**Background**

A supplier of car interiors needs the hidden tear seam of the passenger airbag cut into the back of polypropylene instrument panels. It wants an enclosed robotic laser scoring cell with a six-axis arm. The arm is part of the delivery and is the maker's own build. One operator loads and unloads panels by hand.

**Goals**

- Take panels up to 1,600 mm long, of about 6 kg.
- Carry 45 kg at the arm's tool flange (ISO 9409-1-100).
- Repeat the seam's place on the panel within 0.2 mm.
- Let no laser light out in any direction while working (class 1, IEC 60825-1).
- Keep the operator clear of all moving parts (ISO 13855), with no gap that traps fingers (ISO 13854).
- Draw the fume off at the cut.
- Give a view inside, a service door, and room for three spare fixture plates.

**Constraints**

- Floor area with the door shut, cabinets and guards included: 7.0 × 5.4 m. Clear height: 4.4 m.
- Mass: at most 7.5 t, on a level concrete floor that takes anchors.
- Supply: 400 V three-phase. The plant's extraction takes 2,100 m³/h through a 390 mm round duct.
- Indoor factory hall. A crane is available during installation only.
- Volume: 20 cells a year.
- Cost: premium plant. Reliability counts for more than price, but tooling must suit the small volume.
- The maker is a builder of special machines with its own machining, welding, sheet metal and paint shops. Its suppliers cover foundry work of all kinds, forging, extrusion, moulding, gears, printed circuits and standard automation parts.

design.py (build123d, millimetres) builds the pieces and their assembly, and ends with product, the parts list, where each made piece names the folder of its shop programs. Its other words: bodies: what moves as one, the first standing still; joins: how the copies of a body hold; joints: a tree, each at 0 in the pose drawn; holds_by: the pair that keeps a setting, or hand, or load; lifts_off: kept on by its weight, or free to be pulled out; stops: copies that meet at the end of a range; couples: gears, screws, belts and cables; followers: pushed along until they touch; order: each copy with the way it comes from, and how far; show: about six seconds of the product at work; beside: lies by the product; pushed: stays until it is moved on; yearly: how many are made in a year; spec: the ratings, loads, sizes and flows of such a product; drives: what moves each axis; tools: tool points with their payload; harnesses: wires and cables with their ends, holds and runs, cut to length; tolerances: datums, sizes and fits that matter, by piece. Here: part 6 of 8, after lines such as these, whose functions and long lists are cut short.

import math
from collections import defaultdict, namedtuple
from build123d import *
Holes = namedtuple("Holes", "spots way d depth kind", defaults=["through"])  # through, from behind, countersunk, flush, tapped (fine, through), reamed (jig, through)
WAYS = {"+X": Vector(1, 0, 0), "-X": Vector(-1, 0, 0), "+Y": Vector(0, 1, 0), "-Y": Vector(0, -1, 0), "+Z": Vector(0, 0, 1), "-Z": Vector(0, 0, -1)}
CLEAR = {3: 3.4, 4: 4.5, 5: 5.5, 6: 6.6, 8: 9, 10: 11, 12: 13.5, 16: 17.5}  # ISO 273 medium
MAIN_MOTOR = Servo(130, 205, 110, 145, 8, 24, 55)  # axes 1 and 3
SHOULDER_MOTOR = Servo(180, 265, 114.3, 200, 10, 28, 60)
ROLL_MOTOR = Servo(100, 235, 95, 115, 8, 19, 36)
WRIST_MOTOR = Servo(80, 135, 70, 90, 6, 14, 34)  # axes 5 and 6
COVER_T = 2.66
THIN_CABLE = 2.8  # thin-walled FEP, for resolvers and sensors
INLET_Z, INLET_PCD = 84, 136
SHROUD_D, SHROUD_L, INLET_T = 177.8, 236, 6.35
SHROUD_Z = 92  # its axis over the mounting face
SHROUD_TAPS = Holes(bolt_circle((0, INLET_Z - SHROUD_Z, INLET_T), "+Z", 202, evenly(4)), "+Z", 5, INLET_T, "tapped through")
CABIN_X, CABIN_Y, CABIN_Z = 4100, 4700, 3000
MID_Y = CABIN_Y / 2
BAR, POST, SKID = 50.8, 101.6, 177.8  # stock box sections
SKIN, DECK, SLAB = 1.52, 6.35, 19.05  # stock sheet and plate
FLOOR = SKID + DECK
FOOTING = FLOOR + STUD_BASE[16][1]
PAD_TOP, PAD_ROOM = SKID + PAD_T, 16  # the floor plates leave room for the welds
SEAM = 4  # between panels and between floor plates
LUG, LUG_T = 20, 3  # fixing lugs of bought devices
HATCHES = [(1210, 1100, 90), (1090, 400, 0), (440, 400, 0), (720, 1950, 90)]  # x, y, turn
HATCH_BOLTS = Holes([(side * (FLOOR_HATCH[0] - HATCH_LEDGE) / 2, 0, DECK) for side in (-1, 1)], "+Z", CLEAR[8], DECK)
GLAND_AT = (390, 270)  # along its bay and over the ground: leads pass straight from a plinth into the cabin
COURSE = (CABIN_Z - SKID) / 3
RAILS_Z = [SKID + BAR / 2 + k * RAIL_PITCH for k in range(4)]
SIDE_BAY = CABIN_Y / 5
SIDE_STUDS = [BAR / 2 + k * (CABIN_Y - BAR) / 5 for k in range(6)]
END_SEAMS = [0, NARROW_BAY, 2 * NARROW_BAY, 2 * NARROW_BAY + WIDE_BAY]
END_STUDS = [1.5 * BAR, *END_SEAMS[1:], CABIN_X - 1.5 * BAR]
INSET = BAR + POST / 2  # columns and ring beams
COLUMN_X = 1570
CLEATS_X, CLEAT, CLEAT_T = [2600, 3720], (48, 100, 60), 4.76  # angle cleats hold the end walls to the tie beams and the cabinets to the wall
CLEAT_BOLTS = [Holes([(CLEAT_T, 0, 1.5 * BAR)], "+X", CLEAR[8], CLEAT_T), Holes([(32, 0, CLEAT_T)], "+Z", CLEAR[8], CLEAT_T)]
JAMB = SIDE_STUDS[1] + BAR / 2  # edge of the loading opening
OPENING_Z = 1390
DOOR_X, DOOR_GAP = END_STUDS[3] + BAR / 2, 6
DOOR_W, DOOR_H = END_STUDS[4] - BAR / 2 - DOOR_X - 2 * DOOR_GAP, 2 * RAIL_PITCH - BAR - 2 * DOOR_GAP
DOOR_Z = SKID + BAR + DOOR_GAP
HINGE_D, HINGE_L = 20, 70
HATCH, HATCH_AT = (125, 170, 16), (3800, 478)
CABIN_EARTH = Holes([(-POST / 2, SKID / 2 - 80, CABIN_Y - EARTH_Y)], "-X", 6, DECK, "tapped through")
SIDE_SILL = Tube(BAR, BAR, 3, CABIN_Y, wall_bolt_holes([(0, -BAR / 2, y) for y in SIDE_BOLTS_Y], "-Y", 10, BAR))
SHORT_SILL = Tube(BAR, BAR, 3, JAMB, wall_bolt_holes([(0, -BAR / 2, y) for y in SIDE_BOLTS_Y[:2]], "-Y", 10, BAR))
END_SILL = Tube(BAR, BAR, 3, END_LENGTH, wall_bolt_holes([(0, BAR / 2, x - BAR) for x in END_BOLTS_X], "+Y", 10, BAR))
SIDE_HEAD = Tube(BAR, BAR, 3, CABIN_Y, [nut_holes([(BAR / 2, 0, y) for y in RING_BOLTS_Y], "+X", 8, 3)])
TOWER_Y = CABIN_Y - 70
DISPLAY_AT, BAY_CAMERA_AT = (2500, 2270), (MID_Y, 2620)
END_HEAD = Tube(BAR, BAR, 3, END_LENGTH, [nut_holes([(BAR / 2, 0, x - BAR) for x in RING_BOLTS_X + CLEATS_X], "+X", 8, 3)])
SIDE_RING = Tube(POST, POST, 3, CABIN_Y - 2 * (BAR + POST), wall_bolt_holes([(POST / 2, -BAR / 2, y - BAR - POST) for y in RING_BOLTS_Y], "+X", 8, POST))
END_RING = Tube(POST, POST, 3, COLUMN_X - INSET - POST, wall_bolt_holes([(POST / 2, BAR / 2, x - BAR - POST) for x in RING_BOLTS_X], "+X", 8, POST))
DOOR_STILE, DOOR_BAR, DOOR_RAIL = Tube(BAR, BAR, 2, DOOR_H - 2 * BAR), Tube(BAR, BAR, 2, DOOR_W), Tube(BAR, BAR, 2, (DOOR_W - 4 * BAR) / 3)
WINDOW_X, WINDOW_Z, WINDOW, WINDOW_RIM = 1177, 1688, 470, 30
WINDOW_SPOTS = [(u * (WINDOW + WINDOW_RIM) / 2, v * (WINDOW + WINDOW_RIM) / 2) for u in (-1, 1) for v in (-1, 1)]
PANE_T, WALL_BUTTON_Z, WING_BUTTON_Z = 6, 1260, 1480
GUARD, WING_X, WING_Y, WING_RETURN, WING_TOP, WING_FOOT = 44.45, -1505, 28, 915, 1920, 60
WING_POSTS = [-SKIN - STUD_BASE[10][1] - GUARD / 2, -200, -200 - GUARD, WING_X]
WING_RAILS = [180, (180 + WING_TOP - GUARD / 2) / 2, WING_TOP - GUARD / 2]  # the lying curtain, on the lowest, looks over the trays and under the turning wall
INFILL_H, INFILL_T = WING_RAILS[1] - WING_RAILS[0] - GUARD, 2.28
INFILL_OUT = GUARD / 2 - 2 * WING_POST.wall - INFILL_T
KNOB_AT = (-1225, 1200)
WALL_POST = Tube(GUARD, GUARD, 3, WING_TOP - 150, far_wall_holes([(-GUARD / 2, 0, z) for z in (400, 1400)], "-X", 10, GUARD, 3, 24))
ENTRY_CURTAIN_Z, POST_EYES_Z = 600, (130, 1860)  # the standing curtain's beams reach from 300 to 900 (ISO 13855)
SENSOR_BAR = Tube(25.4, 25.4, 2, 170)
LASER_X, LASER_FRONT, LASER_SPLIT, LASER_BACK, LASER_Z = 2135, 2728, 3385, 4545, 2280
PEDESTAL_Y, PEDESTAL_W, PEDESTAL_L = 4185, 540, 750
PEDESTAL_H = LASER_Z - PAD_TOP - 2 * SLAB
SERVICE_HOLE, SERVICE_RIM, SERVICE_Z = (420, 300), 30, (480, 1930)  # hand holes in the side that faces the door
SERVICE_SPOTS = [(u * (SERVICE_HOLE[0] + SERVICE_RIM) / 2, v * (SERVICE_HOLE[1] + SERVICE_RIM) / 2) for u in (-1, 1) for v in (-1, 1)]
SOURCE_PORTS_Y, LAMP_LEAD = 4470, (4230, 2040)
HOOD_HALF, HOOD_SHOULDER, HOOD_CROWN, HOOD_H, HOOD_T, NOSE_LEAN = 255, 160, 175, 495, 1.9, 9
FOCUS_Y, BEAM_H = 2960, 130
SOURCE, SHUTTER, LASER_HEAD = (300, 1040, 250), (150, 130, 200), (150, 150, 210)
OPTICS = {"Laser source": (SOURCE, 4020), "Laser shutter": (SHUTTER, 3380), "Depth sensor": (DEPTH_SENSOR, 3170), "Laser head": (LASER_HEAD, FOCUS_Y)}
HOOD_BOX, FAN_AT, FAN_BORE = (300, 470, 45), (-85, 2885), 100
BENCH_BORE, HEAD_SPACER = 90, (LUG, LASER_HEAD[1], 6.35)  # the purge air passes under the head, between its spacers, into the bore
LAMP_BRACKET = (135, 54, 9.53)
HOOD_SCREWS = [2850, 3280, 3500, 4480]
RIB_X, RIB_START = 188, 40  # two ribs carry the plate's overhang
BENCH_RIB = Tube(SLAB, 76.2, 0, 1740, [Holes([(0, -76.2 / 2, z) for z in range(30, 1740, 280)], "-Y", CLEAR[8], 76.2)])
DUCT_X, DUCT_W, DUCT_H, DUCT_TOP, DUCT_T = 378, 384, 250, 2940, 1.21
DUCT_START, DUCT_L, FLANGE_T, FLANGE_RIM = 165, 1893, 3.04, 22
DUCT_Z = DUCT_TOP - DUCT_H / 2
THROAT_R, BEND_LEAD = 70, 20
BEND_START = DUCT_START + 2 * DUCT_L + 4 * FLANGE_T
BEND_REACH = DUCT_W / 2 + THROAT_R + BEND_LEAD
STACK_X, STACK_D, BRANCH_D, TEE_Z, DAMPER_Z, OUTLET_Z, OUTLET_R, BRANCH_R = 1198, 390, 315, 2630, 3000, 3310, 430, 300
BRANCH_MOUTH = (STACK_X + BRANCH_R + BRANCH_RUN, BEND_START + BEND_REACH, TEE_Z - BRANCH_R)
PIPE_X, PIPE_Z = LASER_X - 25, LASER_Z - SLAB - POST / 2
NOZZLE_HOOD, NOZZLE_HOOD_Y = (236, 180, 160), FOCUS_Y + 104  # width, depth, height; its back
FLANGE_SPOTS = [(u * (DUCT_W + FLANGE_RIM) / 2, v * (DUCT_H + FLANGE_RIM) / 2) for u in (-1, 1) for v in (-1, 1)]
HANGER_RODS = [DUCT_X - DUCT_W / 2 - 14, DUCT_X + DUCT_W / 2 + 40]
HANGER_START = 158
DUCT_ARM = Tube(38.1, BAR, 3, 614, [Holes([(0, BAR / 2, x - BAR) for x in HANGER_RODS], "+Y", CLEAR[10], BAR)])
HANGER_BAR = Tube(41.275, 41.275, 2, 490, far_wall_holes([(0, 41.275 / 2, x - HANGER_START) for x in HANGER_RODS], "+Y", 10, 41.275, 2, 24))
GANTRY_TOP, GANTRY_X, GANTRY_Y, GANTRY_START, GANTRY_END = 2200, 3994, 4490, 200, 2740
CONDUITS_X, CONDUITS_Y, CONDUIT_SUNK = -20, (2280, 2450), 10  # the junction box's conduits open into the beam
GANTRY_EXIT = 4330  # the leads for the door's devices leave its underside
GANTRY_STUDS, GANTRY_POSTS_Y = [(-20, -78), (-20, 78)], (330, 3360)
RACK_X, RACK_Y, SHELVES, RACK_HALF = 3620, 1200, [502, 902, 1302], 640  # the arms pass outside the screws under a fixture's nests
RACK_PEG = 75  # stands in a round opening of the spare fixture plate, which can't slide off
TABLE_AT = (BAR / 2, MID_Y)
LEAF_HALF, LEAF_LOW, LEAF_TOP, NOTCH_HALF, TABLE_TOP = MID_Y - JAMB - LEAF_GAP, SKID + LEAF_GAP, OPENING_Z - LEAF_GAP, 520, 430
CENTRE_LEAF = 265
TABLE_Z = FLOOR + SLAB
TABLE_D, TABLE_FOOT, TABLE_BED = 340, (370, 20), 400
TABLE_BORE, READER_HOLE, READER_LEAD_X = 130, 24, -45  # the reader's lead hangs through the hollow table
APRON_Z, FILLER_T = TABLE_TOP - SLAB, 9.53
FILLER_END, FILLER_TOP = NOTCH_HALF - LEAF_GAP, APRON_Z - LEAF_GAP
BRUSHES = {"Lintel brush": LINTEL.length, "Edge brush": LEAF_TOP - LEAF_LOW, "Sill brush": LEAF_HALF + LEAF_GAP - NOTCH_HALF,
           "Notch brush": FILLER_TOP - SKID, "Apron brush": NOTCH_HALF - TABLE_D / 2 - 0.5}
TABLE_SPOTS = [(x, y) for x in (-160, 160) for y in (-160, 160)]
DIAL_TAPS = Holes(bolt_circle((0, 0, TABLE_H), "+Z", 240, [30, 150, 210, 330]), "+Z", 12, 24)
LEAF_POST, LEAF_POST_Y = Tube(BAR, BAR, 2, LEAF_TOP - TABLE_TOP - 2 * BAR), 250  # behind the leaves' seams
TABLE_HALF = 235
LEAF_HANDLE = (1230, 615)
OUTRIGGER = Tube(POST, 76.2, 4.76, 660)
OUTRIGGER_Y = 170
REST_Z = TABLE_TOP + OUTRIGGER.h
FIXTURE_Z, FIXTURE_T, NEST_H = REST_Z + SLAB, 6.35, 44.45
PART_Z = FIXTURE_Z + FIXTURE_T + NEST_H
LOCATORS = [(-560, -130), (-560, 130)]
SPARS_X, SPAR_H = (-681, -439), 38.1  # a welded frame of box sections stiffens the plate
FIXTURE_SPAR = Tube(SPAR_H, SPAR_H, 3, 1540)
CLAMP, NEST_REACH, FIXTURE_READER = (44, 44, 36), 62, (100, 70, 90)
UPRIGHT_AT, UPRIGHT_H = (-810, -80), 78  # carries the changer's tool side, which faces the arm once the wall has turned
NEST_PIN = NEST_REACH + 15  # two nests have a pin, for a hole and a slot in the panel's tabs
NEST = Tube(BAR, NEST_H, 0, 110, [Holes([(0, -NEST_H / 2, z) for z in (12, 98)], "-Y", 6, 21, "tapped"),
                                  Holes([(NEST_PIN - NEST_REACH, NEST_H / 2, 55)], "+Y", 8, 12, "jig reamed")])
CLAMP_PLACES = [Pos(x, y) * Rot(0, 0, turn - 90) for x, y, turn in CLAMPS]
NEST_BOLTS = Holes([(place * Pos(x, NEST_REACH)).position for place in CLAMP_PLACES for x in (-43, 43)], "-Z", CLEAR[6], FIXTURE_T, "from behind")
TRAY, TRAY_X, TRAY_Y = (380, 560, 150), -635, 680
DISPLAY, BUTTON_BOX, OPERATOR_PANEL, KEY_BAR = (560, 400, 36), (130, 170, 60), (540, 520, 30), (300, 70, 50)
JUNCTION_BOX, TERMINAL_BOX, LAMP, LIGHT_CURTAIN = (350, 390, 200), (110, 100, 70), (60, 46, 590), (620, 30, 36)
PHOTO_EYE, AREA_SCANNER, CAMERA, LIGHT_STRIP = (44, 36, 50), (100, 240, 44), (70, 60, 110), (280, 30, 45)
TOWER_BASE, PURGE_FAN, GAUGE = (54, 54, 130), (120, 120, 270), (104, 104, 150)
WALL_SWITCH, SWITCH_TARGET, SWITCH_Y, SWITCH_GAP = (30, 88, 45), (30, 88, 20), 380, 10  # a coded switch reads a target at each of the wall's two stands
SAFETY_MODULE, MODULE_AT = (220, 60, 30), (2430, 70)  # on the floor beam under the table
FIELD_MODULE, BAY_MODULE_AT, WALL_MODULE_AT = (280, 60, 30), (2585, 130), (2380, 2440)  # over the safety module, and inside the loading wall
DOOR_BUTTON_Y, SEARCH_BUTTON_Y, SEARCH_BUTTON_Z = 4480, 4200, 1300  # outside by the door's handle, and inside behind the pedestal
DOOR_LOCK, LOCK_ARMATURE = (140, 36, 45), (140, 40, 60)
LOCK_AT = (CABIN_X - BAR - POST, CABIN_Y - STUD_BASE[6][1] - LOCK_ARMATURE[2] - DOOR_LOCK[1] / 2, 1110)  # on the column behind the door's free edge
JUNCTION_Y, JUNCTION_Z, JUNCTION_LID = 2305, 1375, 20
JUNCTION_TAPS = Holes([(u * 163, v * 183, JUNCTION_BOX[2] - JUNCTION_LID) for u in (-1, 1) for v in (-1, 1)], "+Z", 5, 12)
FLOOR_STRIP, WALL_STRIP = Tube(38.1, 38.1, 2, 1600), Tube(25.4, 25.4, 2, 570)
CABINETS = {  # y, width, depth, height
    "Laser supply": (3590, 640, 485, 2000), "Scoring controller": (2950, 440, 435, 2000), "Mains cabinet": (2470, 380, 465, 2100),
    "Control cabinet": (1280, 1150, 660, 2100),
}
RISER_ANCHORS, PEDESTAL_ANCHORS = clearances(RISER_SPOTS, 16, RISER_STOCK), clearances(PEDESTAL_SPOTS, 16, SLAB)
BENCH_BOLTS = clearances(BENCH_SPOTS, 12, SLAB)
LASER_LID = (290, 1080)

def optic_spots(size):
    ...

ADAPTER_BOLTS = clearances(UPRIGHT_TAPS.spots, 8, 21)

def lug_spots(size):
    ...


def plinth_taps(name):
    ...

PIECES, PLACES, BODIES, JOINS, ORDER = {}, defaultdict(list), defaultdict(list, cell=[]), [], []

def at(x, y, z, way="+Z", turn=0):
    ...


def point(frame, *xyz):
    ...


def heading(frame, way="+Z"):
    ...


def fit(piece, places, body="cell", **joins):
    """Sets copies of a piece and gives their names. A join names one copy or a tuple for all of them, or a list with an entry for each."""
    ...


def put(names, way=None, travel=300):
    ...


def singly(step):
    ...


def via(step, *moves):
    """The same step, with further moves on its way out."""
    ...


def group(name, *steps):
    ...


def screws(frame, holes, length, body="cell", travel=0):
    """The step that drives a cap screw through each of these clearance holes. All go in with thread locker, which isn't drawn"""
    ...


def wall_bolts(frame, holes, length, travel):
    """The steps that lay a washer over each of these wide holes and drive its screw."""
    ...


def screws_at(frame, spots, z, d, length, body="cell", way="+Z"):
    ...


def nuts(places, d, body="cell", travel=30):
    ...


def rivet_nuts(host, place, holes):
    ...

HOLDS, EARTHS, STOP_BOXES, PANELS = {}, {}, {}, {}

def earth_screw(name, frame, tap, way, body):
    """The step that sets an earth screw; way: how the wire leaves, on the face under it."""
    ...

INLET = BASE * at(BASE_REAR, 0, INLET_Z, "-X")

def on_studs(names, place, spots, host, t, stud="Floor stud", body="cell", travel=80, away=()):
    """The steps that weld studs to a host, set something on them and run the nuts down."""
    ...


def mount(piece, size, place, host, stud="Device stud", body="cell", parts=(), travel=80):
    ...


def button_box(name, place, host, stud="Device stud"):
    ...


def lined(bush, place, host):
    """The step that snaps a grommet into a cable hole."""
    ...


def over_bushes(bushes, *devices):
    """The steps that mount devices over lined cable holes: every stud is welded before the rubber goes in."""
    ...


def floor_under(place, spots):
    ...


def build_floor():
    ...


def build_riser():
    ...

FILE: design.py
def build_laser():
    foot, bench = Pos(LASER_X, PEDESTAL_Y, PAD_TOP), Pos(LASER_X, LASER_FRONT, LASER_Z)
    base = fit("Pedestal foot", foot)
    sides = [fit(kind, foot * at(x, -PEDESTAL_L / 2, SLAB, "+X"), weld=base[0])[0]
             for kind, x in (("Pedestal side", -PEDESTAL_W / 2), ("Service side", PEDESTAL_W / 2 - DECK))]
    ends = fit("Pedestal end", [foot * at(DECK - PEDESTAL_W / 2, y, SLAB, "-Y") for y in (DECK - PEDESTAL_L / 2, PEDESTAL_L / 2)], weld=(*base, *sides))
    top = fit("Pedestal top", foot * Pos(0, 0, SLAB + PEDESTAL_H), weld=(*sides, *ends))
    lamp = at(LASER_X - PEDESTAL_W / 2 - 75, 4270, 2130, "-Y")
    pipe = fit("Suction pipe", at(PIPE_X, NOZZLE_HOOD_Y + HOOD_T, PIPE_Z, "+Y"), weld=ends[0])
    button = at(LASER_X + PEDESTAL_W / 2, PEDESTAL_Y, WALL_BUTTON_Z, "+X")
    pedestal = group("pedestal", put(base), put(sides, "+Z"), put(ends, "+Z", 2200), put(pipe, "+Z"),
                     put(fit("Suction stub", at(BRANCH_MOUTH[0] + DUCT_T, BRANCH_MOUTH[1], PIPE_Z, "+X"), weld=(*pipe, sides[0])), "+Z"),
                     put(fit("Nozzle hood back", at(PIPE_X, NOZZLE_HOOD_Y + HOOD_T, LASER_Z, "-Y"), weld=pipe[0]), "-Y"),
                     put(fit("Nozzle hood", Pos(PIPE_X, NOZZLE_HOOD_Y, LASER_Z), weld="Nozzle hood back-1"), "-Y"), put(top, "+Z"),
                     put(fit("Lamp bracket", lamp * Pos(-60, -LAMP_BRACKET[1] / 2, -LAMP_BRACKET[2]), weld=sides[0]), "-X", 100),
                     *mount("Lamp", LAMP, lamp, "Lamp bracket-1"), lined("Pedestal grommet", at(LASER_X - PEDESTAL_W / 2, *LAMP_LEAD, "-X"), sides[0]),
                     *over_bushes([lined("Pedestal grommet", button, sides[1])], button_box("pedestal", button, sides[1])))
    plate_and_sleeve = group("optical plate", put(fit("Optical plate", bench)),
                             put(fit("Purge sleeve", at(LASER_X, FOCUS_Y, LASER_Z, "-Z"), weld="Optical plate-1"), "-Z", 40))
    ORDER.extend([put(pedestal, "+Z"), screws(foot, PEDESTAL_ANCHORS, 40), put(plate_and_sleeve, "+Z"), screws(bench, BENCH_BOLTS, 35)])
    ribs = [bench * at(side * RIB_X, RIB_START, SLAB + BENCH_RIB.h / 2, "+Y") for side in (-1, 1)]
    ORDER.extend([put(fit("Bench rib", ribs), "+Z"), *[screws(rib, BENCH_RIB.holes[0], 90) for rib in ribs]])
    ORDER.append(put(fit("Head spacer", [Pos(LASER_X + x, FOCUS_Y, LASER_Z + SLAB) for x, _ in lug_spots(LASER_HEAD)]), "+Z", 100))
    for name, (size, y) in OPTICS.items():
        lift, screw = (HEAD_SPACER[2], 25) if name == "Laser head" else (0, 20)
        place = Pos(LASER_X, y, LASER_Z + SLAB + lift)
        ORDER.extend([put(fit(name, place), "+Z", 500), screws_at(place, optic_spots(size), 8, 6, screw)])
    slope = Vector(HOOD_HALF - HOOD_CROWN, 0, HOOD_H - HOOD_SHOULDER)
    handles = [bench * Pos(0, y - LASER_FRONT) * Rot(0, 0, turn) * Plane(Vector(-HOOD_HALF, 0, HOOD_SHOULDER) + slope / 2, (0, 1, 0),
            (-slope.Z, 0, slope.X)).location
               for turn in (0, 180) for y in (3545, 4395)]
    rear = group(
        "laser hood", put(fit("Laser hood", bench)), put(fit("Hood end", at(LASER_X, LASER_BACK + HOOD_T, LASER_Z, "-Y"), weld="Laser hood-1"), "+Y"),
        put(fit("Hood box", at(LASER_X, LASER_BACK + HOOD_T + HOOD_BOX[2], LASER_Z + HOOD_H - HOOD_BOX[1] / 2, "-Y"), weld="Hood end-1"), "+Y"),
        put(fit("Laser lid", Pos(LASER_X, LASER_SPLIT + 20 + LASER_LID[1] / 2, LASER_Z + HOOD_H), weld="Laser hood-1"), "+Z"),
        *[put(fit("Hood handle", pair, weld="Laser hood-1"), heading(pair[0])) for pair in (handles[:2], handles[2:])])
    front = group(
        "head hood", put(fit("Head hood", bench)), put(fit("Hood nose", bench, weld="Head hood-1"), "-Y"),
        *mount("Purge fan", PURGE_FAN, at(LASER_X + FAN_AT[0], FAN_AT[1], LASER_Z + HOOD_H, turn=90), "Head hood-1"))
    ORDER.extend(mount("Reference pin", GAUGE, at(2440, 3530, FLOOR, turn=90), "Middle floor plate-1"))
    return [put(rear, "+Z", 600), put(front, "+Z", 600),
            *[screws(bench, Holes([(side * HOOD_HALF, y - LASER_FRONT, 10) for y in HOOD_SCREWS], way, CLEAR[5], 0), 12)
              for side, way in ((-1, "-X"), (1, "+X"))]]


def build_gantry():
    feet = [*[at(GANTRY_X, y, FOOTING) for y in GANTRY_POSTS_Y], at(GANTRY_END + BAR, GANTRY_Y, FOOTING, turn=90)]
    for k, foot in enumerate(feet):
        sole, post = fit("Gantry foot", foot), fit("Gantry post", foot * Pos(0, 0, 12.7), weld=f"Gantry foot-{k + 1}")
        shoe = fit("Gantry shoe", foot * Pos(0, 0, 12.7), weld=(*sole, *post))
        ORDER.extend(on_studs(group(f"gantry post {k + 1}", put(sole), put(post, "+Z"), put(shoe, heading(foot, "-X"))), foot, GANTRY_STUDS,
                              floor_under(foot, GANTRY_STUDS), 12.7))
    z, under = GANTRY_TOP - POST / 2, GANTRY_TOP - POST
    knees = [*[at(GANTRY_X - 40, y + BAR, under, "+X") for y in GANTRY_POSTS_Y], at(GANTRY_END + POST, GANTRY_Y - 28, under, "-Y")]
    ORDER.extend([
        put(fit("Gantry side", at(GANTRY_X, GANTRY_START, z, "+Y"), weld=("Gantry post-1", "Gantry post-2")), "+Z"),
        put(fit("Gantry back", at(GANTRY_END, GANTRY_Y, z, "+X"), weld=("Gantry post-3", "Gantry side-1")), "+Z"),
        put(fit("Gantry cap", Pos(GANTRY_END + BAR, GANTRY_Y, z) * Rot(0, -45, 0), weld="Gantry back-1"), "+Z"),
        put(fit("Gantry corner", Pos(GANTRY_X + BAR, GANTRY_Y + BAR, GANTRY_TOP), weld=("Gantry side-1", "Gantry back-1")), "+Z"),
        *[put(fit("Gantry gusset", knee, weld=(f"Gantry post-{k + 1}", "Gantry back-1" if k == 2 else "Gantry side-1")), "-Y" if k == 2 else "-X", 100)
          for k, knee in enumerate(knees)],
        lined("Gantry bush", at(GANTRY_X, GANTRY_EXIT, under, "-Z"), "Gantry side-1"),
    ])
    x, rows = CABIN_X - 2 * BAR - 20, (RACK_Y - RACK_HALF, RACK_Y + RACK_HALF)
    posts = fit("Rack post", [Pos(x + BAR / 2, y, FLOOR) for y in rows], weld=floor_under(Pos(), [(x + BAR / 2, y) for y in rows]))
    ORDER.append(put(posts, "-X"))
    for z in SHELVES:
        arms, shelf = fit("Rack arm", [at(x, y, z - BAR / 2, "-X") for y in rows], weld=posts), Pos(RACK_X, RACK_Y, z)
        pegs = fit("Locating pin", [shelf * Pos(RACK_PEG, y) for y in (-RACK_HALF, RACK_HALF)], weld=arms)
        ORDER.extend([put(arms, "-X"), put(pegs, "+Z", 40),
                      via(put(fit("Fixture plate", shelf * Pos(-LOCATORS[0][0], 0), rests=tuple(arms)), "+Z", 60), (-800, 0, 0))])


SWITCH_PLACE = Pos(*TABLE_AT) * at(FILLER_T / 2, -SWITCH_Y, APRON_Z - SWITCH_GAP - WALL_SWITCH[1] / 2, "+X")


def build_table():
    axis = Pos(*TABLE_AT)
    drive, fixture = axis * Pos(0, 0, TABLE_Z), axis * Pos(0, 0, FIXTURE_Z)
    halves, fillers = [axis, axis * Rot(0, 0, 180)], ["Notch filler-1", "Notch filler-2"]
    ORDER.extend([
        put(fit("Table bed", axis * Pos(0, 0, FLOOR), weld="Table floor plate-1"), "+Z"),
        put(fit("Notch filler", [half * at(-FILLER_T / 2, 0, 0, "+X") for half in halves], weld=("Side beam-1", "Table bed-1")), "+Z"),
        put(fit("Table bush", drive * Pos(READER_LEAD_X, 0), snap="Table bed-1"), "+Z", 40),
        put(fit("Table drive", drive) + fit("Table dial", drive, "table"), "-X", 600), screws_at(drive, TABLE_SPOTS, TABLE_FOOT[1], 12, 35),
        *[put(fit("Notch brush", half * at(0, FILLER_END, (SKID + FILLER_TOP) / 2, "+Y", 90), weld=filler), heading(half, "+Y"), 60)
          for half, filler in zip(halves, fillers)],
        put(fit("Apron brush", [half * at(0, NOTCH_HALF - BRUSHES["Apron brush"] / 2, FILLER_TOP, turn=90) for half in halves], weld=fillers), "+Z", 60),
        put(fit("Sill brush", [half * at(0, NOTCH_HALF + BRUSHES["Sill brush"] / 2, SKID, turn=90) for half in halves], weld="Side beam-1"), "-X", 60),
        *mount("Wall switch", WALL_SWITCH, SWITCH_PLACE, fillers[1]),
    ])
    dial = fit("Table plate", axis * Pos(0, 0, TABLE_TOP - SLAB), "table")
    bridge = fit("Leaf bridge", axis * at(0, -NOTCH_HALF, TABLE_TOP + BAR / 2, "+Y"), "table", weld=dial[0])
    inner = fit("Leaf stile", [axis * Pos(0, side * (NOTCH_HALF + BAR / 2), LEAF_LOW) for side in (-1, 1)], "table", weld=bridge[0])
    head = fit("Leaf head", axis * at(0, -LEAF_HALF, LEAF_TOP - BAR / 2, "+Y"), "table", weld=tuple(inner))
    outer = fit("Leaf stile", [axis * Pos(0, side * (LEAF_HALF - BAR / 2), LEAF_LOW) for side in (-1, 1)], "table", weld=head[0])
    sills = fit("Leaf sill", [axis * at(0, y, LEAF_LOW + BAR / 2, "+Y") for y in (BAR - LEAF_HALF, NOTCH_HALF + BAR)], "table", weld=list(zip(inner, outer)))
    leaves = fit("Turning leaf", [axis * Rot(0, 0, 180) * at(BAR / 2, 0, 0, "+X"), axis * at(-BAR / 2 - SKIN, 0, 0, "+X")], "table",
                 weld=list(zip(inner, outer)))
    leaves += fit("Centre leaf", axis * at(-BAR / 2 - SKIN, -CENTRE_LEAF, TABLE_TOP, "+X"), "table", weld=(*head, *bridge))
    arms = fit("Outrigger", [axis * at(-35, y, TABLE_TOP + OUTRIGGER.h / 2, "-X") for y in (-OUTRIGGER_Y, OUTRIGGER_Y)], "table", weld=dial[0])
    posts = fit("Leaf post", [half * Pos(0, LEAF_POST_Y, TABLE_TOP + BAR) for half in halves], "table", weld=(*head, *bridge))
    aprons = fit("Leaf apron", [half * at(0, TABLE_HALF, TABLE_TOP - SLAB / 2, "+Y") for half in halves], "table", weld=bridge[0])
    gussets = fit("Leaf gusset", [halves[1] * at(BAR / 2 + SKIN, y, TABLE_TOP, "-Y") for y in (TABLE_HALF, FILLER_T - TABLE_HALF)], "table",
                  weld=(*dial, leaves[2]))
    wall = group(
        "turning wall", put(dial), put(bridge, "+Z"), put(aprons, "-Z"), put(inner + posts, "+X"), put(head, "+Z"), put(outer, "+X"), put(sills, "+X"),
        put(leaves, "-X"), put(arms, "-X"), put(gussets, "-X"), put(fit("Fixture rest", axis * Pos(0, 0, REST_Z), "table", weld=tuple(arms)), "+Z"),
        *[put(fit(pin, axis * Pos(x, y, REST_Z), "table", press="Fixture rest-1"), "+Z", 50) for pin, (x, y) in zip(("Guide pin", "Diamond pin"), LOCATORS)],
        put(fit("Table bush", axis * Pos(READER_LEAD_X, 0, TABLE_TOP), "table", snap=dial[0]), "-Z", 40),
        put(fit("Edge brush", [half * at(0, LEAF_HALF, (LEAF_LOW + LEAF_TOP) / 2, "+Y", 90) for half in halves], "table", weld=outer[::-1]), "+X", 60),
        put(fit("Hood handle", axis * at(-BAR / 2 - SKIN, *LEAF_HANDLE, "-X"), "table", weld=leaves[1]), "-X", 60),
        *[step for half, skin, host in zip(halves, (0, SKIN), (bridge[0], leaves[1]))
          for step in mount("Switch target", SWITCH_TARGET, half * at(BAR / 2 + skin, -SWITCH_Y, APRON_Z + SWITCH_TARGET[1] / 2, "+X"), host, body="table")])
    deck, upright = fixture * Pos(0, 0, FIXTURE_T), fixture * at(*UPRIGHT_AT, FIXTURE_T + UPRIGHT_H, "-X", 180)
    sheet, clamps = fit("Fixture plate", fixture, "table", rests="Fixture rest-1"), [deck * place for place in CLAMP_PLACES]
    spars = fit("Fixture spar", [deck * at(x, -FIXTURE_SPAR.length / 2, SPAR_H / 2, "+Y") for x in SPARS_X], "table", weld=sheet[0])
    bridges = fit("Fixture bridge", [deck * at(SPARS_X[0] + SPAR_H / 2, y, SPAR_H / 2, "+X") for _, y in LOCATORS], "table", weld=(*sheet, *spars))
    struts = fit("Fixture strut", [deck * at(UPRIGHT_AT[0], UPRIGHT_AT[1] + y, SPAR_H / 2, "+X") for y in (-50, 50)], "table", weld=(*sheet, spars[0]))
    nests = fit("Nest", [place * at(-NEST.length / 2, NEST_REACH, NEST_H / 2, "+X") for place in clamps], "table")
    loaded = group(
        "fixture", put(sheet), put(spars, "+Z"), put(bridges + struts, "+Z"), put(fit("Changer upright", upright, "table", weld=(*sheet, *struts)), "+Z"),
        put(fit("Guide bush", [deck * Pos(x, y, 1) for x, y in LOCATORS], "table", press=bridges), "+Z", 60),
        put(nests, "+Z"), screws(fixture, NEST_BOLTS, 25, "table"),
        put(fit("Dowel", [place * Pos(0, NEST_PIN, NEST_H - 12) for place in clamps[:2]], "table", press=nests[:2]), "+Z", 30),
        put(fit("Changer adapter", upright * Pos(0, 0, SLAB), "table"), "-X"), screws(upright * Pos(0, 0, SLAB), ADAPTER_BOLTS, 35, "table"),
        put(fit("Dashboard", axis * Pos(0, 0, PART_Z), "table", rests=tuple(nests)) + fit("Dashboard duct", axis * Pos(0, 0, PART_Z), "table"), "+Z"),
        *[put(fit("Swing clamp", place, "table") + fit("Clamp arm", place, f"clamp {k}"), "+Z") for k, place in enumerate(clamps, 1)],
        *[screws_at(place, lug_spots(CLAMP), LUG_T, 6, 10, "table") for place in clamps])
    bolts = [via(screws_at(axis, [(spot.X, spot.Y)], TABLE_TOP, 12, 40, "table"), (math.copysign(900, spot.X), 0, 0), (0, 0, 2700)) for spot in DIAL_TAPS.spots]
    ORDER.extend([put(wall, "+Z"), *bolts, put(loaded, "+Z")])
    ORDER.extend(mount("Fixture reader", FIXTURE_READER, axis * at(-132, 0, TABLE_TOP, turn=90), dial[0], body="table", travel=150))
    ORDER.append(put(fit("Scrap tray", [Pos(TRAY_X, MID_Y + side * TRAY_Y, 0) for side in (-1, 1)]), "-X", 900))


def course_z(course):
    return SKID + course * COURSE + SEAM / 2


def frame_steps(rails, stud_places):
    """Rails with a course of studs between each two; gives the steps."""
    steps = [put([rails[0]])]
    for z, below, above, places in zip(RAILS_Z, rails, rails[1:], stud_places):
        steps += [put(fit("Wall stud", [Pos(x, y, z + BAR / 2) for x, y in places], weld=(below, above)), "+Z"), put([above], "+Z")]
    return steps


def side_panels(wall, course, bays, hosts):
    """Welds panels on the cabinet wall or the loading wall; three of them have cable holes."""
    pierced = {("cabinet", 2, 0): "Gland panel", ("cabinet", 4, 0): "Gland panel", ("loading", 2, 2): "Display panel"}
    for k, bay in enumerate(bays):
        place = at(CABIN_X if wall == "cabinet" else -SKIN, bay * SIDE_BAY + SEAM / 2, course_z(course), "+X")
        PANELS[wall, bay, course] = fit(pierced.get((wall, bay, course), "Side panel"), place, weld=hosts[k] if isinstance(hosts, list) else hosts)[0]
    return [PANELS[wall, bay, course] for bay in bays]


def panel_at(wall, y, z):
    return PANELS[wall, int(y // SIDE_BAY), int((z - SKID) // COURSE)]


def gland(bay):
    return Vector(CABIN_X, bay * SIDE_BAY + GLAND_AT[0], GLAND_AT[1])


def build_end_wall(is_front):
    y, out = (BAR / 2, "-Y") if is_front else (CABIN_Y - BAR / 2, "+Y")
    kinds = ("End sill", "End rail" if is_front else "Doorway rail", "End rail", "End head")
    rails = [fit(kind, at(BAR, y, z, "+X", 180 * (kind == "End head" and not is_front)))[0] for kind, z in zip(kinds, RAILS_Z)]
    steps = frame_steps(rails, [[(x, y) for x in (END_STUDS if is_front or course == 2 else END_STUDS[:3])] for course in range(3)])
    steps.append(rivet_nuts(rails[3], PLACES["End head"][-1], END_HEAD.holes[0]))
    if not is_front:
        steps.append(put(fit("Jamb post", [Pos(x, y, SKID + BAR) for x in END_STUDS[3:]], weld=[tuple(rails[:3]), (rails[0], rails[2])]), out))
        low, side, high = (at(DOOR_X - BAR / 2, CABIN_Y - BAR, z, "-Y") for z in (RAILS_Z[0], RAILS_Z[0] + BAR, RAILS_Z[2] - BAR))
        steps += [put(fit("Door rebate", [low, high], weld=rails[:3:2]), "-Y"), put(fit("Hinge rebate", side, weld="Jamb post-1"), "-Y")]
    panels = []
    for course in range(3):
        for bay, x in enumerate(END_SEAMS):
            kind = "Window panel" if is_front and bay == course == 1 else "Narrow panel" if bay < 2 else "Wide panel"
            if is_front or bay < 3 or course == 2:
                panels += fit(kind, at(x + SEAM / 2, 0 if is_front else CABIN_Y + SKIN, course_z(course), "-Y"), weld=tuple(rails[course:course + 2]))
    steps.append(put(panels, out))
    if not is_front:
        steps += [step for x in (3100, 3780) for step in mount("Light strip", LIGHT_STRIP, at(x, CABIN_Y, 2130, "-Y"), panels[-1])]
    wall = group("window wall" if is_front else "door wall", *steps)
    ORDER.extend([put(wall, out), *[via(step, -WAYS[out] * 1000) for step in wall_bolts(PLACES["End sill"][-1], END_SILL.holes[0], 30, 110)]])
    # The cleats are welded to the tie beam where the wall's nuts ask for them.
    cleats = [at(x, BAR if is_front else CABIN_Y - BAR, CABIN_Z - POST, turn=90 if is_front else -90) for x in CLEATS_X]
    ORDER.extend([put(fit("Cleat", cleats, weld=f"Tie beam-{2 - is_front}"), "+Z"), *[screws(cleat, CLEAT_BOLTS[0], 25) for cleat in cleats]])


def build_side_walls():
    x = CABIN_X - BAR / 2
    rails = [fit(kind, at(x, CABIN_Y, z, "-Y", 180))[0] for kind, z in zip(("Side sill", "Side rail", "Side rail", "Side head"), RAILS_Z)]
    steps = frame_steps(rails, 3 * [[(x, y) for y in SIDE_STUDS]])
    panels = [name for course in range(3) for name in side_panels("cabinet", course, range(5), tuple(rails[course:course + 2]))]
    wall = group("cabinet wall", *steps, rivet_nuts(rails[3], PLACES["Side head"][0], SIDE_HEAD.holes[0]), put(panels, "+X"),
                 *[lined("Panel grommet", at(*gland(bay), "-X"), panels[bay]) for bay in (2, 4)])
    ORDER.extend([put(wall, "+X"), *[via(step, (-700, 0, 0)) for step in wall_bolts(PLACES["Side sill"][0], SIDE_SILL.holes[0], 30, 80)]])

    x = BAR / 2
    head, rail = fit("Tower rail", at(x, 0, RAILS_Z[3], "+Y")), fit("Side rail", at(x, 0, RAILS_Z[2], "+Y"))
    sills, waists = ([fit(kind, place)[0] for place in (at(x, 0, z, "+Y"), at(x, CABIN_Y, z, "-Y", 180))]
                     for kind, z in zip(("Short sill", "Short rail"), RAILS_Z))
    jambs = SIDE_STUDS[:2] + SIDE_STUDS[4:]
    top = fit("Wall stud", [Pos(x, y, RAILS_Z[2] + BAR / 2) for y in SIDE_STUDS], weld=(*head, *rail))
    middle = fit("Wall stud", [Pos(x, y, RAILS_Z[1] + BAR / 2) for y in jambs], weld=[(*rail, waists[k // 2]) for k in range(4)])
    bottom = fit("Wall stud", [Pos(x, y, RAILS_Z[0] + BAR / 2) for y in jambs], weld=[(waists[k // 2], sills[k // 2]) for k in range(4)])
    lintel = fit("Lintel", at(x, JAMB, OPENING_Z + BAR / 2, "+Y"), weld=tuple(middle[1:3]))
    over = fit("Lintel stud", [Pos(x, y, OPENING_Z + BAR) for y in SIDE_STUDS[2:4]], weld=(*rail, *lintel))
    panels = side_panels("loading", 2, range(5), (*head, *rail))
    panels += fit("Lintel panel", [at(-SKIN, bay * SIDE_BAY + SEAM / 2, OPENING_Z + SEAM / 2, "+X") for bay in (1, 2, 3)], weld=(*rail, *lintel))
    for course, hosts in enumerate((list(zip(sills, waists)), list(zip(waists, 2 * rail)))):
        panels += side_panels("loading", course, (0, 4), hosts)
    arms = fit("Duct arm", [at(BAR, y, DUCT_TOP - DUCT_H - BAR / 2, "+X") for y in SIDE_STUDS[1:5]], weld=top[1:5])
    wall = group("loading wall", put(head), rivet_nuts(head[0], PLACES["Tower rail"][0], SIDE_HEAD.holes[0]),
                 *[put(names, "-Z") for names in (top, rail, middle, waists, bottom, sills)], put(lintel, "-X"), put(over, "-X"), put(panels, "-X"),
                 put(fit("Lintel brush", at(x, MID_Y, OPENING_Z, "-Z", 90), weld=lintel[0]), "-Z", 60))
    ORDER.extend([put(wall, "+Z", 3000),
                  *[via(step, (300, 0, 0)) for place in PLACES["Short sill"] for step in wall_bolts(place, SHORT_SILL.holes[0], 30, 80)], put(arms, "+X")])


def build_columns():
    spots = [(x, y) for y in (INSET, CABIN_Y - INSET) for x in (INSET, COLUMN_X, CABIN_X - INSET)]
    posts, z = fit("Column", [Pos(x, y, FLOOR) for x, y in spots], weld=floor_under(Pos(), spots)), CABIN_Z - POST / 2
    sides = [at(INSET, BAR + POST, z, "+Y"), at(CABIN_X - INSET, CABIN_Y - BAR - POST, z, "-Y", 180)]
    ends = [at(BAR + POST, INSET, z, "+X"), at(COLUMN_X - BAR, CABIN_Y - INSET, z, "-X", 180)]
    beams = fit("Side ring", sides, weld=[(posts[0], posts[3]), (posts[2], posts[5])]) + fit("End ring", ends, weld=[tuple(posts[:2]), tuple(posts[3:5])])
    beams += fit("Tie beam", [at(COLUMN_X + BAR, y, z - POST, "+X") for y in (1.5 * BAR + 2, CABIN_Y - 1.5 * BAR - 2)],
                 weld=[tuple(posts[1:3]), tuple(posts[4:])])
    ORDER.extend([put(posts, "+Z", 3000), put(fit("Column cap", [Pos(x - BAR, y - BAR, CABIN_Z - DECK) for x, y in spots], weld=posts), "+Z"),
                  *singly(put(beams, "+Z"))])
    return [step for ring, places in ((SIDE_RING, sides), (END_RING, ends)) for place in places for step in wall_bolts(place, ring.holes[0], 25, 130)]


HINGE_AT = (DOOR_X + DOOR_GAP / 2, CABIN_Y + HINGE_D / 2)


def build_door():
    x, y, field = DOOR_X + DOOR_GAP, CABIN_Y - BAR / 2, DOOR_RAIL.length + BAR
    bars = fit("Door bar", [at(x, y, DOOR_Z + z, "+X") for z in (BAR / 2, DOOR_H - BAR / 2)], "door")
    stiles = fit("Door stile", [Pos(x + BAR / 2 + k * field, y, DOOR_Z + BAR) for k in range(4)], "door", weld=tuple(bars))
    rungs = ((0, 1175), (1, 1175), (2, 865), (2, 1525))
    rails = fit("Door rail", [at(x + BAR + k * field, y, z, "+X") for k, z in rungs], "door", weld=[tuple(stiles[k:k + 2]) for k, _ in rungs])
    hinges = [Pos(*HINGE_AT, DOOR_Z + z) for z in (300, DOOR_H - 300)]
    door = group("door", put(bars[:1]), put(stiles, "+Z"), put(bars[1:], "+Z"), put(rails, "+Y"),
                 put(fit("Door panel", at(x + 25, CABIN_Y + SKIN, DOOR_Z, "-Y"), "door", weld=tuple(bars)), "+Y"),
                 put(fit("Door hatch", at(HATCH_AT[0], CABIN_Y, HATCH_AT[1], "-Y"), "door", weld="Door panel-1"), "-Y"))
    ORDER.append(put(door, "+Y"))
    ORDER.extend(put(fit("Hinge pin", place, weld="Jamb post-1") + fit("Hinge socket", place, "door", weld=stiles[0]), "+Y") for place in hinges)


def build_extraction():
    def run(y):
        return at(DUCT_X, y, DUCT_Z, "+Y")

    def bolted(joint):
        """Four screws and nuts through the two flanges that meet at a place."""
        return [screws_at(joint, FLANGE_SPOTS, -FLANGE_T, 6, 16, way="-Z"), nuts([joint * Pos(x, y, FLANGE_T) for x, y in FLANGE_SPOTS], 6)]

    starts, arms = (DUCT_START, DUCT_START + DUCT_L + 2 * FLANGE_T), tuple(f"Duct arm-{k}" for k in (1, 2, 3, 4))
    ORDER.append(put(fit("Duct rail", at(BAR + DUCT_ARM.length + BAR / 2, 440, DUCT_TOP - DUCT_H - BAR / 2 - 25, "+Y"), weld=arms), "+X", 60))
    for k, y in enumerate(starts):
        first = fit("Duct floor", run(y))
        halves = (*first, *fit("Duct half", run(y) * Rot(0, 0, 180), weld=first[0]))
        start = fit("Duct flange", run(y - FLANGE_T), weld=halves) if k else fit("Duct grille", run(y - DUCT_T), weld=halves)
        section = group(f"duct {k + 1}", put(first), put([halves[1]], Vector(1, 0, 1).normalized()), put(start, "-Y"),
                        put(fit("Duct flange", run(y + DUCT_L), weld=halves), "+Y"))
        ORDER.append(put(section, "+Z", 500))
    ORDER.extend(bolted(run(starts[1] - FLANGE_T)))
    rods = [Pos(x, y, DUCT_TOP + HANGER_BAR.wall) for y in SIDE_STUDS[1:5] for x in HANGER_RODS]
    ORDER.extend([put(fit("Hanger rod", [place * Pos(0, 0, 14) for place in rods]), "+Z", 400),
                  put(fit("Hanger bar", [at(HANGER_START, y, DUCT_TOP + HANGER_BAR.h / 2, "+X") for y in SIDE_STUDS[1:5]]), "+Z"), nuts(rods, 10, travel=60),
                  *singly(nuts([place * at(0, 0, -HANGER_BAR.wall - DUCT_H - BAR, "-Z") for place in rods], 10, travel=120))])
    x, y = DUCT_X + BEND_REACH, BEND_START + BEND_REACH
    centre, outlet = Pos(x - BEND_LEAD, BEND_START + BEND_LEAD, DUCT_TOP - DUCT_H), at(x + FLANGE_T, y, DUCT_Z, "+X")
    floor = fit("Bend cheek", centre)
    walls = (*fit("Bend heel", centre, weld=floor[0]), *fit("Bend throat", centre, weld=floor[0]))
    bend = group("duct bend", put(floor), put(list(walls), "+Z"), put(fit("Bend cheek", centre * Pos(0, 0, DUCT_H - DUCT_T), weld=walls), "+Z"),
                 put(fit("Duct flange", run(BEND_START - FLANGE_T), weld=walls), "-Y"), put(fit("Duct flange", at(x, y, DUCT_Z, "+X"), weld=walls), "+X"))
    stack = group(
        "stack", put(fit("Duct tee", Pos(STACK_X, y, TEE_Z))), put(fit("Duct transition", outlet, weld="Duct tee-1"), "-X"),
        put(fit("Branch elbow", at(STACK_X, y, TEE_Z, "-Z"), weld="Duct tee-1"), "-Z"),
        put(fit("Branch cap", at(*BRANCH_MOUTH, "+X"), weld=("Branch elbow-1", "Suction stub-1")), "+X"),
        put(fit("Duct damper", Pos(STACK_X, y, DAMPER_Z), weld="Duct tee-1"), "+Z"),
        put(fit("Outlet elbow", at(STACK_X, y, OUTLET_Z, turn=180), weld="Duct damper-1"), "+Z"))
    ORDER.extend([put(bend, "+Z", 500), *bolted(run(BEND_START - FLANGE_T)), put(stack, "+Z", 1000), *bolted(outlet)])

def build_wing(side):
    """side: 1 for the wing by the window wall, -1 for the far one."""
    y, end = (WING_Y, WING_RETURN) if side > 0 else (CABIN_Y - WING_Y, CABIN_Y - WING_RETURN)
    inward, corner = "+Y" if side > 0 else "-Y", y + side * GUARD
    spots = [*[(x, y) for x in WING_POSTS[1:]], (WING_X, corner), (WING_X, end)]
    posts = fit("Wall post", Pos(WING_POSTS[0], y, 150)) + fit("Wing post", [Pos(*spot, WING_FOOT) for spot in spots])
    JOINS.extend([posts[k], posts[k + 1], "weld"] for k in (1, 3))
    steps, sheets, rails = [], {}, {}
    for k, kind in enumerate(("Narrow", "Wing", "Return")):
        pair = tuple(posts[2 * k:2 * k + 2])
        if kind == "Return":
            start = min(corner, end) + GUARD / 2
            bars, fields, out, onward = [at(WING_X, start, z, "+Y") for z in WING_RAILS], [at(WING_X - INFILL_OUT, start, z + GUARD / 2, "+X")
                    for z in WING_RAILS[:2]], WAYS["-X"], inward
        else:
            start = WING_POSTS[2 * k + 1] + GUARD / 2
            bars, fields, out, onward = [at(start, y, z, "+X") for z in WING_RAILS], [at(start, y - side * INFILL_OUT, z + GUARD / 2, "-Y")
                    for z in WING_RAILS[:2]], -WAYS[inward], "-X"
        rails[kind], sheets[kind] = fit(f"{kind} rail", bars, weld=pair), fit(f"{kind} infill", fields, weld=pair)
        steps += [put([pair[0]], onward if k else None), put(rails[kind], onward), put([pair[1]], onward), put(sheets[kind], out)]
    gusset = at(WING_X - GUARD / 2, y - side * GUARD / 2, WING_TOP, turn=0 if side > 0 else -90)
    steps.append(put(fit("Wing gusset", gusset, weld=(rails["Wing"][2], rails["Return"][2])), "+Z"))
    face, outer = y + side * GUARD / 2, WING_X - GUARD / 2
    if side > 0:
        steps.append(put(fit("Sensor bar", at(WING_X + GUARD / 2, end, WING_RAILS[2] - 30, "+X"), weld=posts[5]), "+X"))
        steps.append(put(fit("Wing knob", at(KNOB_AT[0], y - INFILL_OUT - INFILL_T, KNOB_AT[1], "-Y"), weld=sheets["Wing"][1]), "-Y", 40))
        steps += button_box("wing", at(WING_X, end + GUARD / 2, WING_BUTTON_Z, inward, 90), posts[5], "Alloy stud")
        devices = [("Operator panel", OPERATOR_PANEL, at(WING_X - INFILL_OUT, 540, 1380, "-X"), sheets["Return"][1]),
                   ("Key bar", KEY_BAR, at(WING_X - INFILL_OUT, 700, 880, "-X"), sheets["Return"][0]),
                   ("Photo eye", PHOTO_EYE, at(-740, face, WING_RAILS[2], inward), rails["Wing"][2])]
    else:
        bars = [at(-775, y + 16, WING_RAILS[0] - (GUARD + SENSOR_BAR.h) / 2, inward), at(-775, face, WING_RAILS[2], inward)]
        steps.append(put(fit("Sensor bar", bars, weld=rails["Wing"][::2]), inward))
        devices = [("Area scanner", AREA_SCANNER, at(-345, y, WING_RAILS[0] - GUARD / 2, "-Z"), rails["Wing"][0]),
                   ("Photo eye", PHOTO_EYE, at(-735, face, WING_RAILS[1], inward), rails["Wing"][1])]
    devices += [("Light curtain", LIGHT_CURTAIN, at(WING_X, end + side * GUARD / 2, ENTRY_CURTAIN_Z, inward, 90), posts[5]),
                ("Light curtain", LIGHT_CURTAIN, at(-610, face, WING_RAILS[0], inward), rails["Wing"][0]),
                *[("Photo eye", PHOTO_EYE, at(outer, end, z, "-X", 90), posts[5]) for z in POST_EYES_Z]]
    extras = {"Operator panel": [("Operator screen", (0, 0, OPERATOR_PANEL[2] - 3))]}
    for piece, size, place, host in devices:
        steps += mount(piece, size, place, host, "Alloy stud", parts=extras.get(piece, ()))
    steps += [put(fit("Wing foot", [Pos(*spots[k - 1], 0) for k in (2, 3, 5)], press=[posts[k] for k in (2, 3, 5)]), "-Z", 60),
              *singly(put(fit("Post cap", [Pos(*spot, WING_TOP) for spot in ((WING_POSTS[0], y), *spots[:2], spots[4])],
                              press=[posts[k] for k in (0, 1, 2, 5)]), "+Z", 40))]
    panels = [panel_at("loading", y, 150 + z) for _, _, z in WALL_POST.holes[0].spots]
    ORDER.extend(on_studs(group(f"wing {len(PLACES['Wall post'])}", *steps), at(WING_POSTS[0] + GUARD / 2, y, 150, "-X"),
                          [(0, -z) for _, _, z in WALL_POST.holes[0].spots], panels, WALL_POST.wall, "Wing stud",
                          away=[(0, side * 1200, 0), (-1600, 0, 0)]))


def build_shroud():
    """It is threaded on the floor cables, and screwed home over their plugs."""
    seat = INLET * Pos(0, 0, INLET_T)
    shroud = group("shroud", put(fit("Shroud flange", seat)), put(fit("Cable shroud", seat * Pos(0, INLET_Z - SHROUD_Z, COVER_T), weld="Shroud flange-1"), "-X",
            30))
    ORDER.extend([put(shroud, "-X", 60), via(screws_at(seat, [(spot.X, spot.Y) for spot in SHROUD_TAPS.spots], COVER_T, 5, 8), (-SHROUD_L, 0, 0))])


MODULE_PLACE = at(0, *MODULE_AT, "-X")
FROM_AISLE, UNDER_DUCT = (-300, -400, 0), (900, -600, 0)  # the fitter's ways into the corner by the door, and to the loading wall


def build_fittings():
    window, inside = at(WINDOW_X, -SKIN, WINDOW_Z, "-Y"), CABIN_Y - BAR
    door_studs, *armature = mount("Lock armature", LOCK_ARMATURE, at(LOCK_AT[0] - 28, CABIN_Y, LOCK_AT[2], "-Y", 90), "Door panel-1", body="door", travel=200)
    column_studs, *lock = mount("Door lock", DOOR_LOCK, at(*LOCK_AT, "-X", 90), "Column-6")
    ORDER.extend([
        put(fit("Wall strip", at(CABIN_X - BAR - WALL_STRIP.w / 2, 3550, 540, "+Y"), weld="Wall stud-31"), "-X"),
        put(fit("Window pane", window), "-Y"), put(fit("Window frame", window * Pos(0, 0, PANE_T)), "-Y"),
        screws_at(window, WINDOW_SPOTS, PANE_T + FLANGE_T, 6, 20), nuts([window * at(x, y, -SKIN, "-Z") for x, y in WINDOW_SPOTS], 6),
        *over_bushes([lined("Panel grommet", at(WINDOW_X, 0, WALL_BUTTON_Z, "+Y"), "Window panel-1")],
                     button_box("window", at(WINDOW_X, -SKIN, WALL_BUTTON_Z, "-Y"), "Window panel-1")),
        *button_box("door", at(CABIN_X + SKIN, DOOR_BUTTON_Y, WALL_BUTTON_Z, "+X"), panel_at("cabinet", DOOR_BUTTON_Y, WALL_BUTTON_Z)),
        *[via(step, UNDER_DUCT) for step in button_box("search", at(0, SEARCH_BUTTON_Y, SEARCH_BUTTON_Z, "+X"), panel_at("loading", SEARCH_BUTTON_Y, SEARCH_BUTTON_Z))],
        *over_bushes([lined("Panel grommet", at(0, *spot, "+X"), "Display panel-1") for spot in (DISPLAY_AT, BAY_CAMERA_AT)],
                     [via(step, UNDER_DUCT) for step in mount("Field module", FIELD_MODULE, at(0, *WALL_MODULE_AT, "+X"), "Display panel-1")],
                     mount("Display", DISPLAY, at(-SKIN, *DISPLAY_AT, "-X"), "Display panel-1"),
                     mount("Camera", CAMERA, at(-SKIN, *BAY_CAMERA_AT, "-X"), "Display panel-1")),
        *mount("Camera", CAMERA, at(3850, inside - BAR - 2, CABIN_Z - 1.5 * POST, "-Y"), "Tie beam-2"),
        via(put(fit("Conduit", [at(GANTRY_X + CONDUITS_X, y, GANTRY_TOP - POST + CONDUIT_SUNK, "-Z") for y in CONDUITS_Y], weld="Gantry side-1"), "-Z", 30),
            (-500, 0, 0), (0, 0, 2000)),
        *mount("Junction box", JUNCTION_BOX, at(CABIN_X, JUNCTION_Y, JUNCTION_Z, "-X"), panel_at("cabinet", JUNCTION_Y, JUNCTION_Z), travel=400),
        *mount("Lamp", LAMP, at(3450, inside, 1175, "-Y"), "Door rail-2", body="door", travel=400),
        put(fit("Hood handle", at(LOCK_AT[0] - 60, CABIN_Y + SKIN, LOCK_AT[2], "+Y", 90), "door", weld="Door panel-1"), "+Y", 40),
        *[via(step, FROM_AISLE) for step in (door_studs, column_studs, *armature, *lock)],
        earth_screw("cabin", PLACES["Cable beam"][0], CABIN_EARTH, "+X", "cell"),
        *[step for y in (1190, 3890) for step in mount("Terminal box", TERMINAL_BOX, at(1.5 * BAR + DUCT_ARM.length, y, DUCT_TOP - DUCT_H - 25, turn=90),
                "Duct rail-1")],
        *over_bushes([lined("Rail bush", Pos(BAR / 2, TOWER_Y, CABIN_Z), "Tower rail-1")],
                     mount("Tower base", TOWER_BASE, at(BAR / 2, TOWER_Y, CABIN_Z, turn=90), "Tower rail-1",
                           parts=[(f"{colour} lens", (0, 0, TOWER_BASE[2] + 66 * k)) for k, colour in enumerate(("Green", "Amber", "Red"))])),
    ])
    # The cabinets are pushed in under cleats that are already welded to the wall.
    tops = [(y + width / 2, height) for y, width, _, height in CABINETS.values()]
    cleats = [Pos(CABIN_X + SKIN, y, z) for y, z in tops]
    ORDER.extend([put(fit("Cleat", cleats, weld=[panel_at("cabinet", y, z + CLEAT[1]) for y, z in tops]), "+X", 100),
                  put([copy for name, (y, *_) in CABINETS.items() for copy in fit(name, Pos(CABIN_X + SKIN, y, 0))], "+X"),
                  *[screws(cleat, CLEAT_BOLTS[1], 20) for cleat in cleats]])


def close_cable_ways():
    """Hatches, lids and covers go on when every lead is laid and plugged."""
    for (x, y, turn), aside in zip(HATCHES, ((0, 700, 0), (0, 100, 0), (650, 0, 0), (450, 0, 0))):
        place = at(x, y, SKID, turn=turn)
        ORDER.extend(via(put(names, "+Z", 100), aside) for names in (fit("Floor hatch", place), fit("Button screw M8x12", [place * Pos(spot) for spot in HATCH_BOLTS.spots])))
    for z in SERVICE_Z:
        place = at(LASER_X + PEDESTAL_W / 2, PEDESTAL_Y, z, "+X")
        ORDER.extend([put(fit("Service cover", place), "+X", 100), screws_at(place, SERVICE_SPOTS, FLANGE_T, 6, 10)])
    lid = PLACES["Junction box"][0] * Pos(0, 0, JUNCTION_BOX[2] - JUNCTION_LID)
    ORDER.extend([put(fit("Junction lid", lid), "-X", 400), screws_at(lid, [spot[:2] for spot in JUNCTION_TAPS.spots], JUNCTION_LID, 5, 30)])
    for name, (y, _, depth, _) in CABINETS.items():
        front = CABIN_X + SKIN + depth - 40
        ORDER.extend([put(fit(f"{name} cover", at(front, y + 10, 5, "+X")), "+X"),
                      screws(Pos(CABIN_X + SKIN + HOOD_T, y), plinth_taps(name)._replace(d=CLEAR[6]), 12)])


# The cabin is welded up on site, on a levelled floor, before the arm and the laser come in.
# The ground anchors are set before the floor plates are laid; they belong to the building, and are left out
build_floor()
build_gantry()
ring_screws = build_columns()
build_table()
build_riser()
laser_hoods = build_laser()
build_end_wall(True)
build_end_wall(False)
build_side_walls()
ORDER.extend(ring_screws)
build_door()
build_extraction()
build_fittings()
build_shroud()
build_wing(1)
build_wing(-1)
JOINS.append(["Operator screen-1", "Operator panel-1", "glue"])


# ---------------------------------------------------------------- wiring
# The mains cabinet fuses 400 V for the control cabinet (32 A) and for the scoring controller and laser supply (16 A), and earths the cabin at a screw.
# Rails from the control cabinet:
#   400 V servo outputs, one for each axis, with U, V, W and PE through the power socket: motor 1 9 A, 2 18 A, 3 9 A, 4 2.6 A, 5 and 6 2 A each.
#     Each motor has a power plug, which also takes its brake, and a resolver plug, which also takes the screen.
#     Base and lower arm have an earth screw each; the other links are earthed through the motors that they carry.
#   The brake output LIFT and the release supply, which a key switch turns on, each fused at 3.15 A, through the signal socket to the brake board.
#   24 V, 0.3 A, and RS-485 through the signal socket to the measuring board, which reads the six resolvers over screened cables.
#   24 V, 1 A, and RS-485 through the sensor socket to the interface box, on through axis 4 to the sensor's slide and head, and from the slide in a loop
#     over axis 5 and through the slip ring to the tool changer's lock motor and lock sensor. The lock holds without current.
#   400 V, 4 A, and the brake to the table drive; its resolver has a cable of its own.
#   24 V, 4 A, with Ethernet, twice. The Bay bus feeds the field module under the table: operator panel, six light barriers, fixture reader.
#     The Cabin bus feeds the junction box (two warning strips, camera, door lamp), and goes on as the Wall bus to the field module inside the
#     loading wall: display, camera, two smoke sensors, signal tower, search button.
# The laser supply gives the source 48 V, 33 A, and 4 l/min of chilled water, out and back, and feeds the shutter's coil. The scoring controller feeds
# depth sensor, purge blower and lamp with 24 V. The control cabinet tells it the place on the path (Trigger); it gates the pulses (Gate) until the
# depth sensor ends them.
# Safety, all in two channels: four stop buttons, the door lock and the wall switch go to the control cabinet; the fifth button reaches it through the
# field module, and the light curtains, the area scanner and the start bar through the safety module.
#   A stop button or the open door ramps all drives down, closes the brakes and only then takes the torque off (stop category 1).
#   Once the door has been open nothing starts until the search button behind the pedestal, the door's lock and the reset button outside the door
#     have been worked in this order within 20 s. A fitter hangs his padlock in the lock's hasp; two of the stop buttons are inside.
#   The arm is held at a safe stop whenever the wall switch doesn't find the wall shut in one of its two stands.
#   The Interlock cable frees the laser supply and its shutter only with the door locked, the wall shut, the warning strips lit, the blower running and
#     no smoke sensed; it opens at once on a stop. The supply's own flow switch guards the water.
#   The wall turns only while both hands hold the start bar, and curtains and scanner are clear; all their beams pass under the wall or outside its sweep.
#     The scanner looks under the wings, and its field reaches 1550 beyond the sweep in front of the bay (ISO 13855, for a stop in 0.25 s).
# The nozzle's gas hose and the mains feed belong to the plant, and are left out

MOTOR_COPIES = {1: "Main motor-2", 2: "Shoulder motor-1", 3: "Main motor-1", 4: "Roll motor-1", 5: "Wrist motor-1", 6: "Wrist motor-2"}
MOTOR_KINDS = {1: MAIN_MOTOR, 2: SHOULDER_MOTOR, 3: MAIN_MOTOR, 4: ROLL_MOTOR, 5: WRIST_MOTOR, 6: WRIST_MOTOR}
MOTOR_AMPS = {1: 9, 2: 18, 3: 9, 4: 2.6, 5: 2, 6: 2}
PHASES = {"U": "brown", "V": "black", "W": "grey", "PE": "green-yellow"}
MOTOR_WIRE = {1: "AWG14", 2: "AWG12", 3: "AWG14", 4: "AWG20", 5: "AWG20", 6: "AWG20"}
MOTOR_PINS = {"U": 1, "V": 2, "PE": 3, "W": 6}  # of the six-pole power insert, 630 V; the brake has 4 and 5
MAINS = {"L1": "brown", "L2": "black", "L3": "grey", "N": "blue", "PE": "green-yellow"}
CORE_COLOURS = ["white", "brown", "green", "yellow", "grey", "pink"]  # DIN 47100
BUS_PINS = {"24V": "1", "0V": "3", "A": "2", "B": "4"}  # A-coded M12, IEC 61076-2-101: the supply on 1 and 3, the RS-485 pair on 2 and 4
CONTACT_PITCH = 7


def resolver_nets(axis):
    return ["EXCITE", "GND", f"SIN{axis}", "MID", f"COS{axis}", "MID"]


def plug(copy, kind, frame, mouth, way, **more):
    return {"on": copy, "by": kind, "at": point(frame, mouth), "out": heading(frame, way), **more}


def led(frame, *spots):
    """Where the fitter leads a run."""
    return [point(frame, spot) for spot in spots]


def bus_cores(prefix, amps):
    """24 V and a pair for RS-485."""
    return [[prefix + net, pin, pin, colour, amps if net.endswith("V") else 0.05] for (net, pin), colour in zip(BUS_PINS.items(), CORE_COLOURS)]


def sensor_cable(start, end):
    return {"kind": "4x0.14 screened robot cable", "d": THIN_CABLE, "from": start, "to": end, "cores": bus_cores("SENSOR_", 1)}
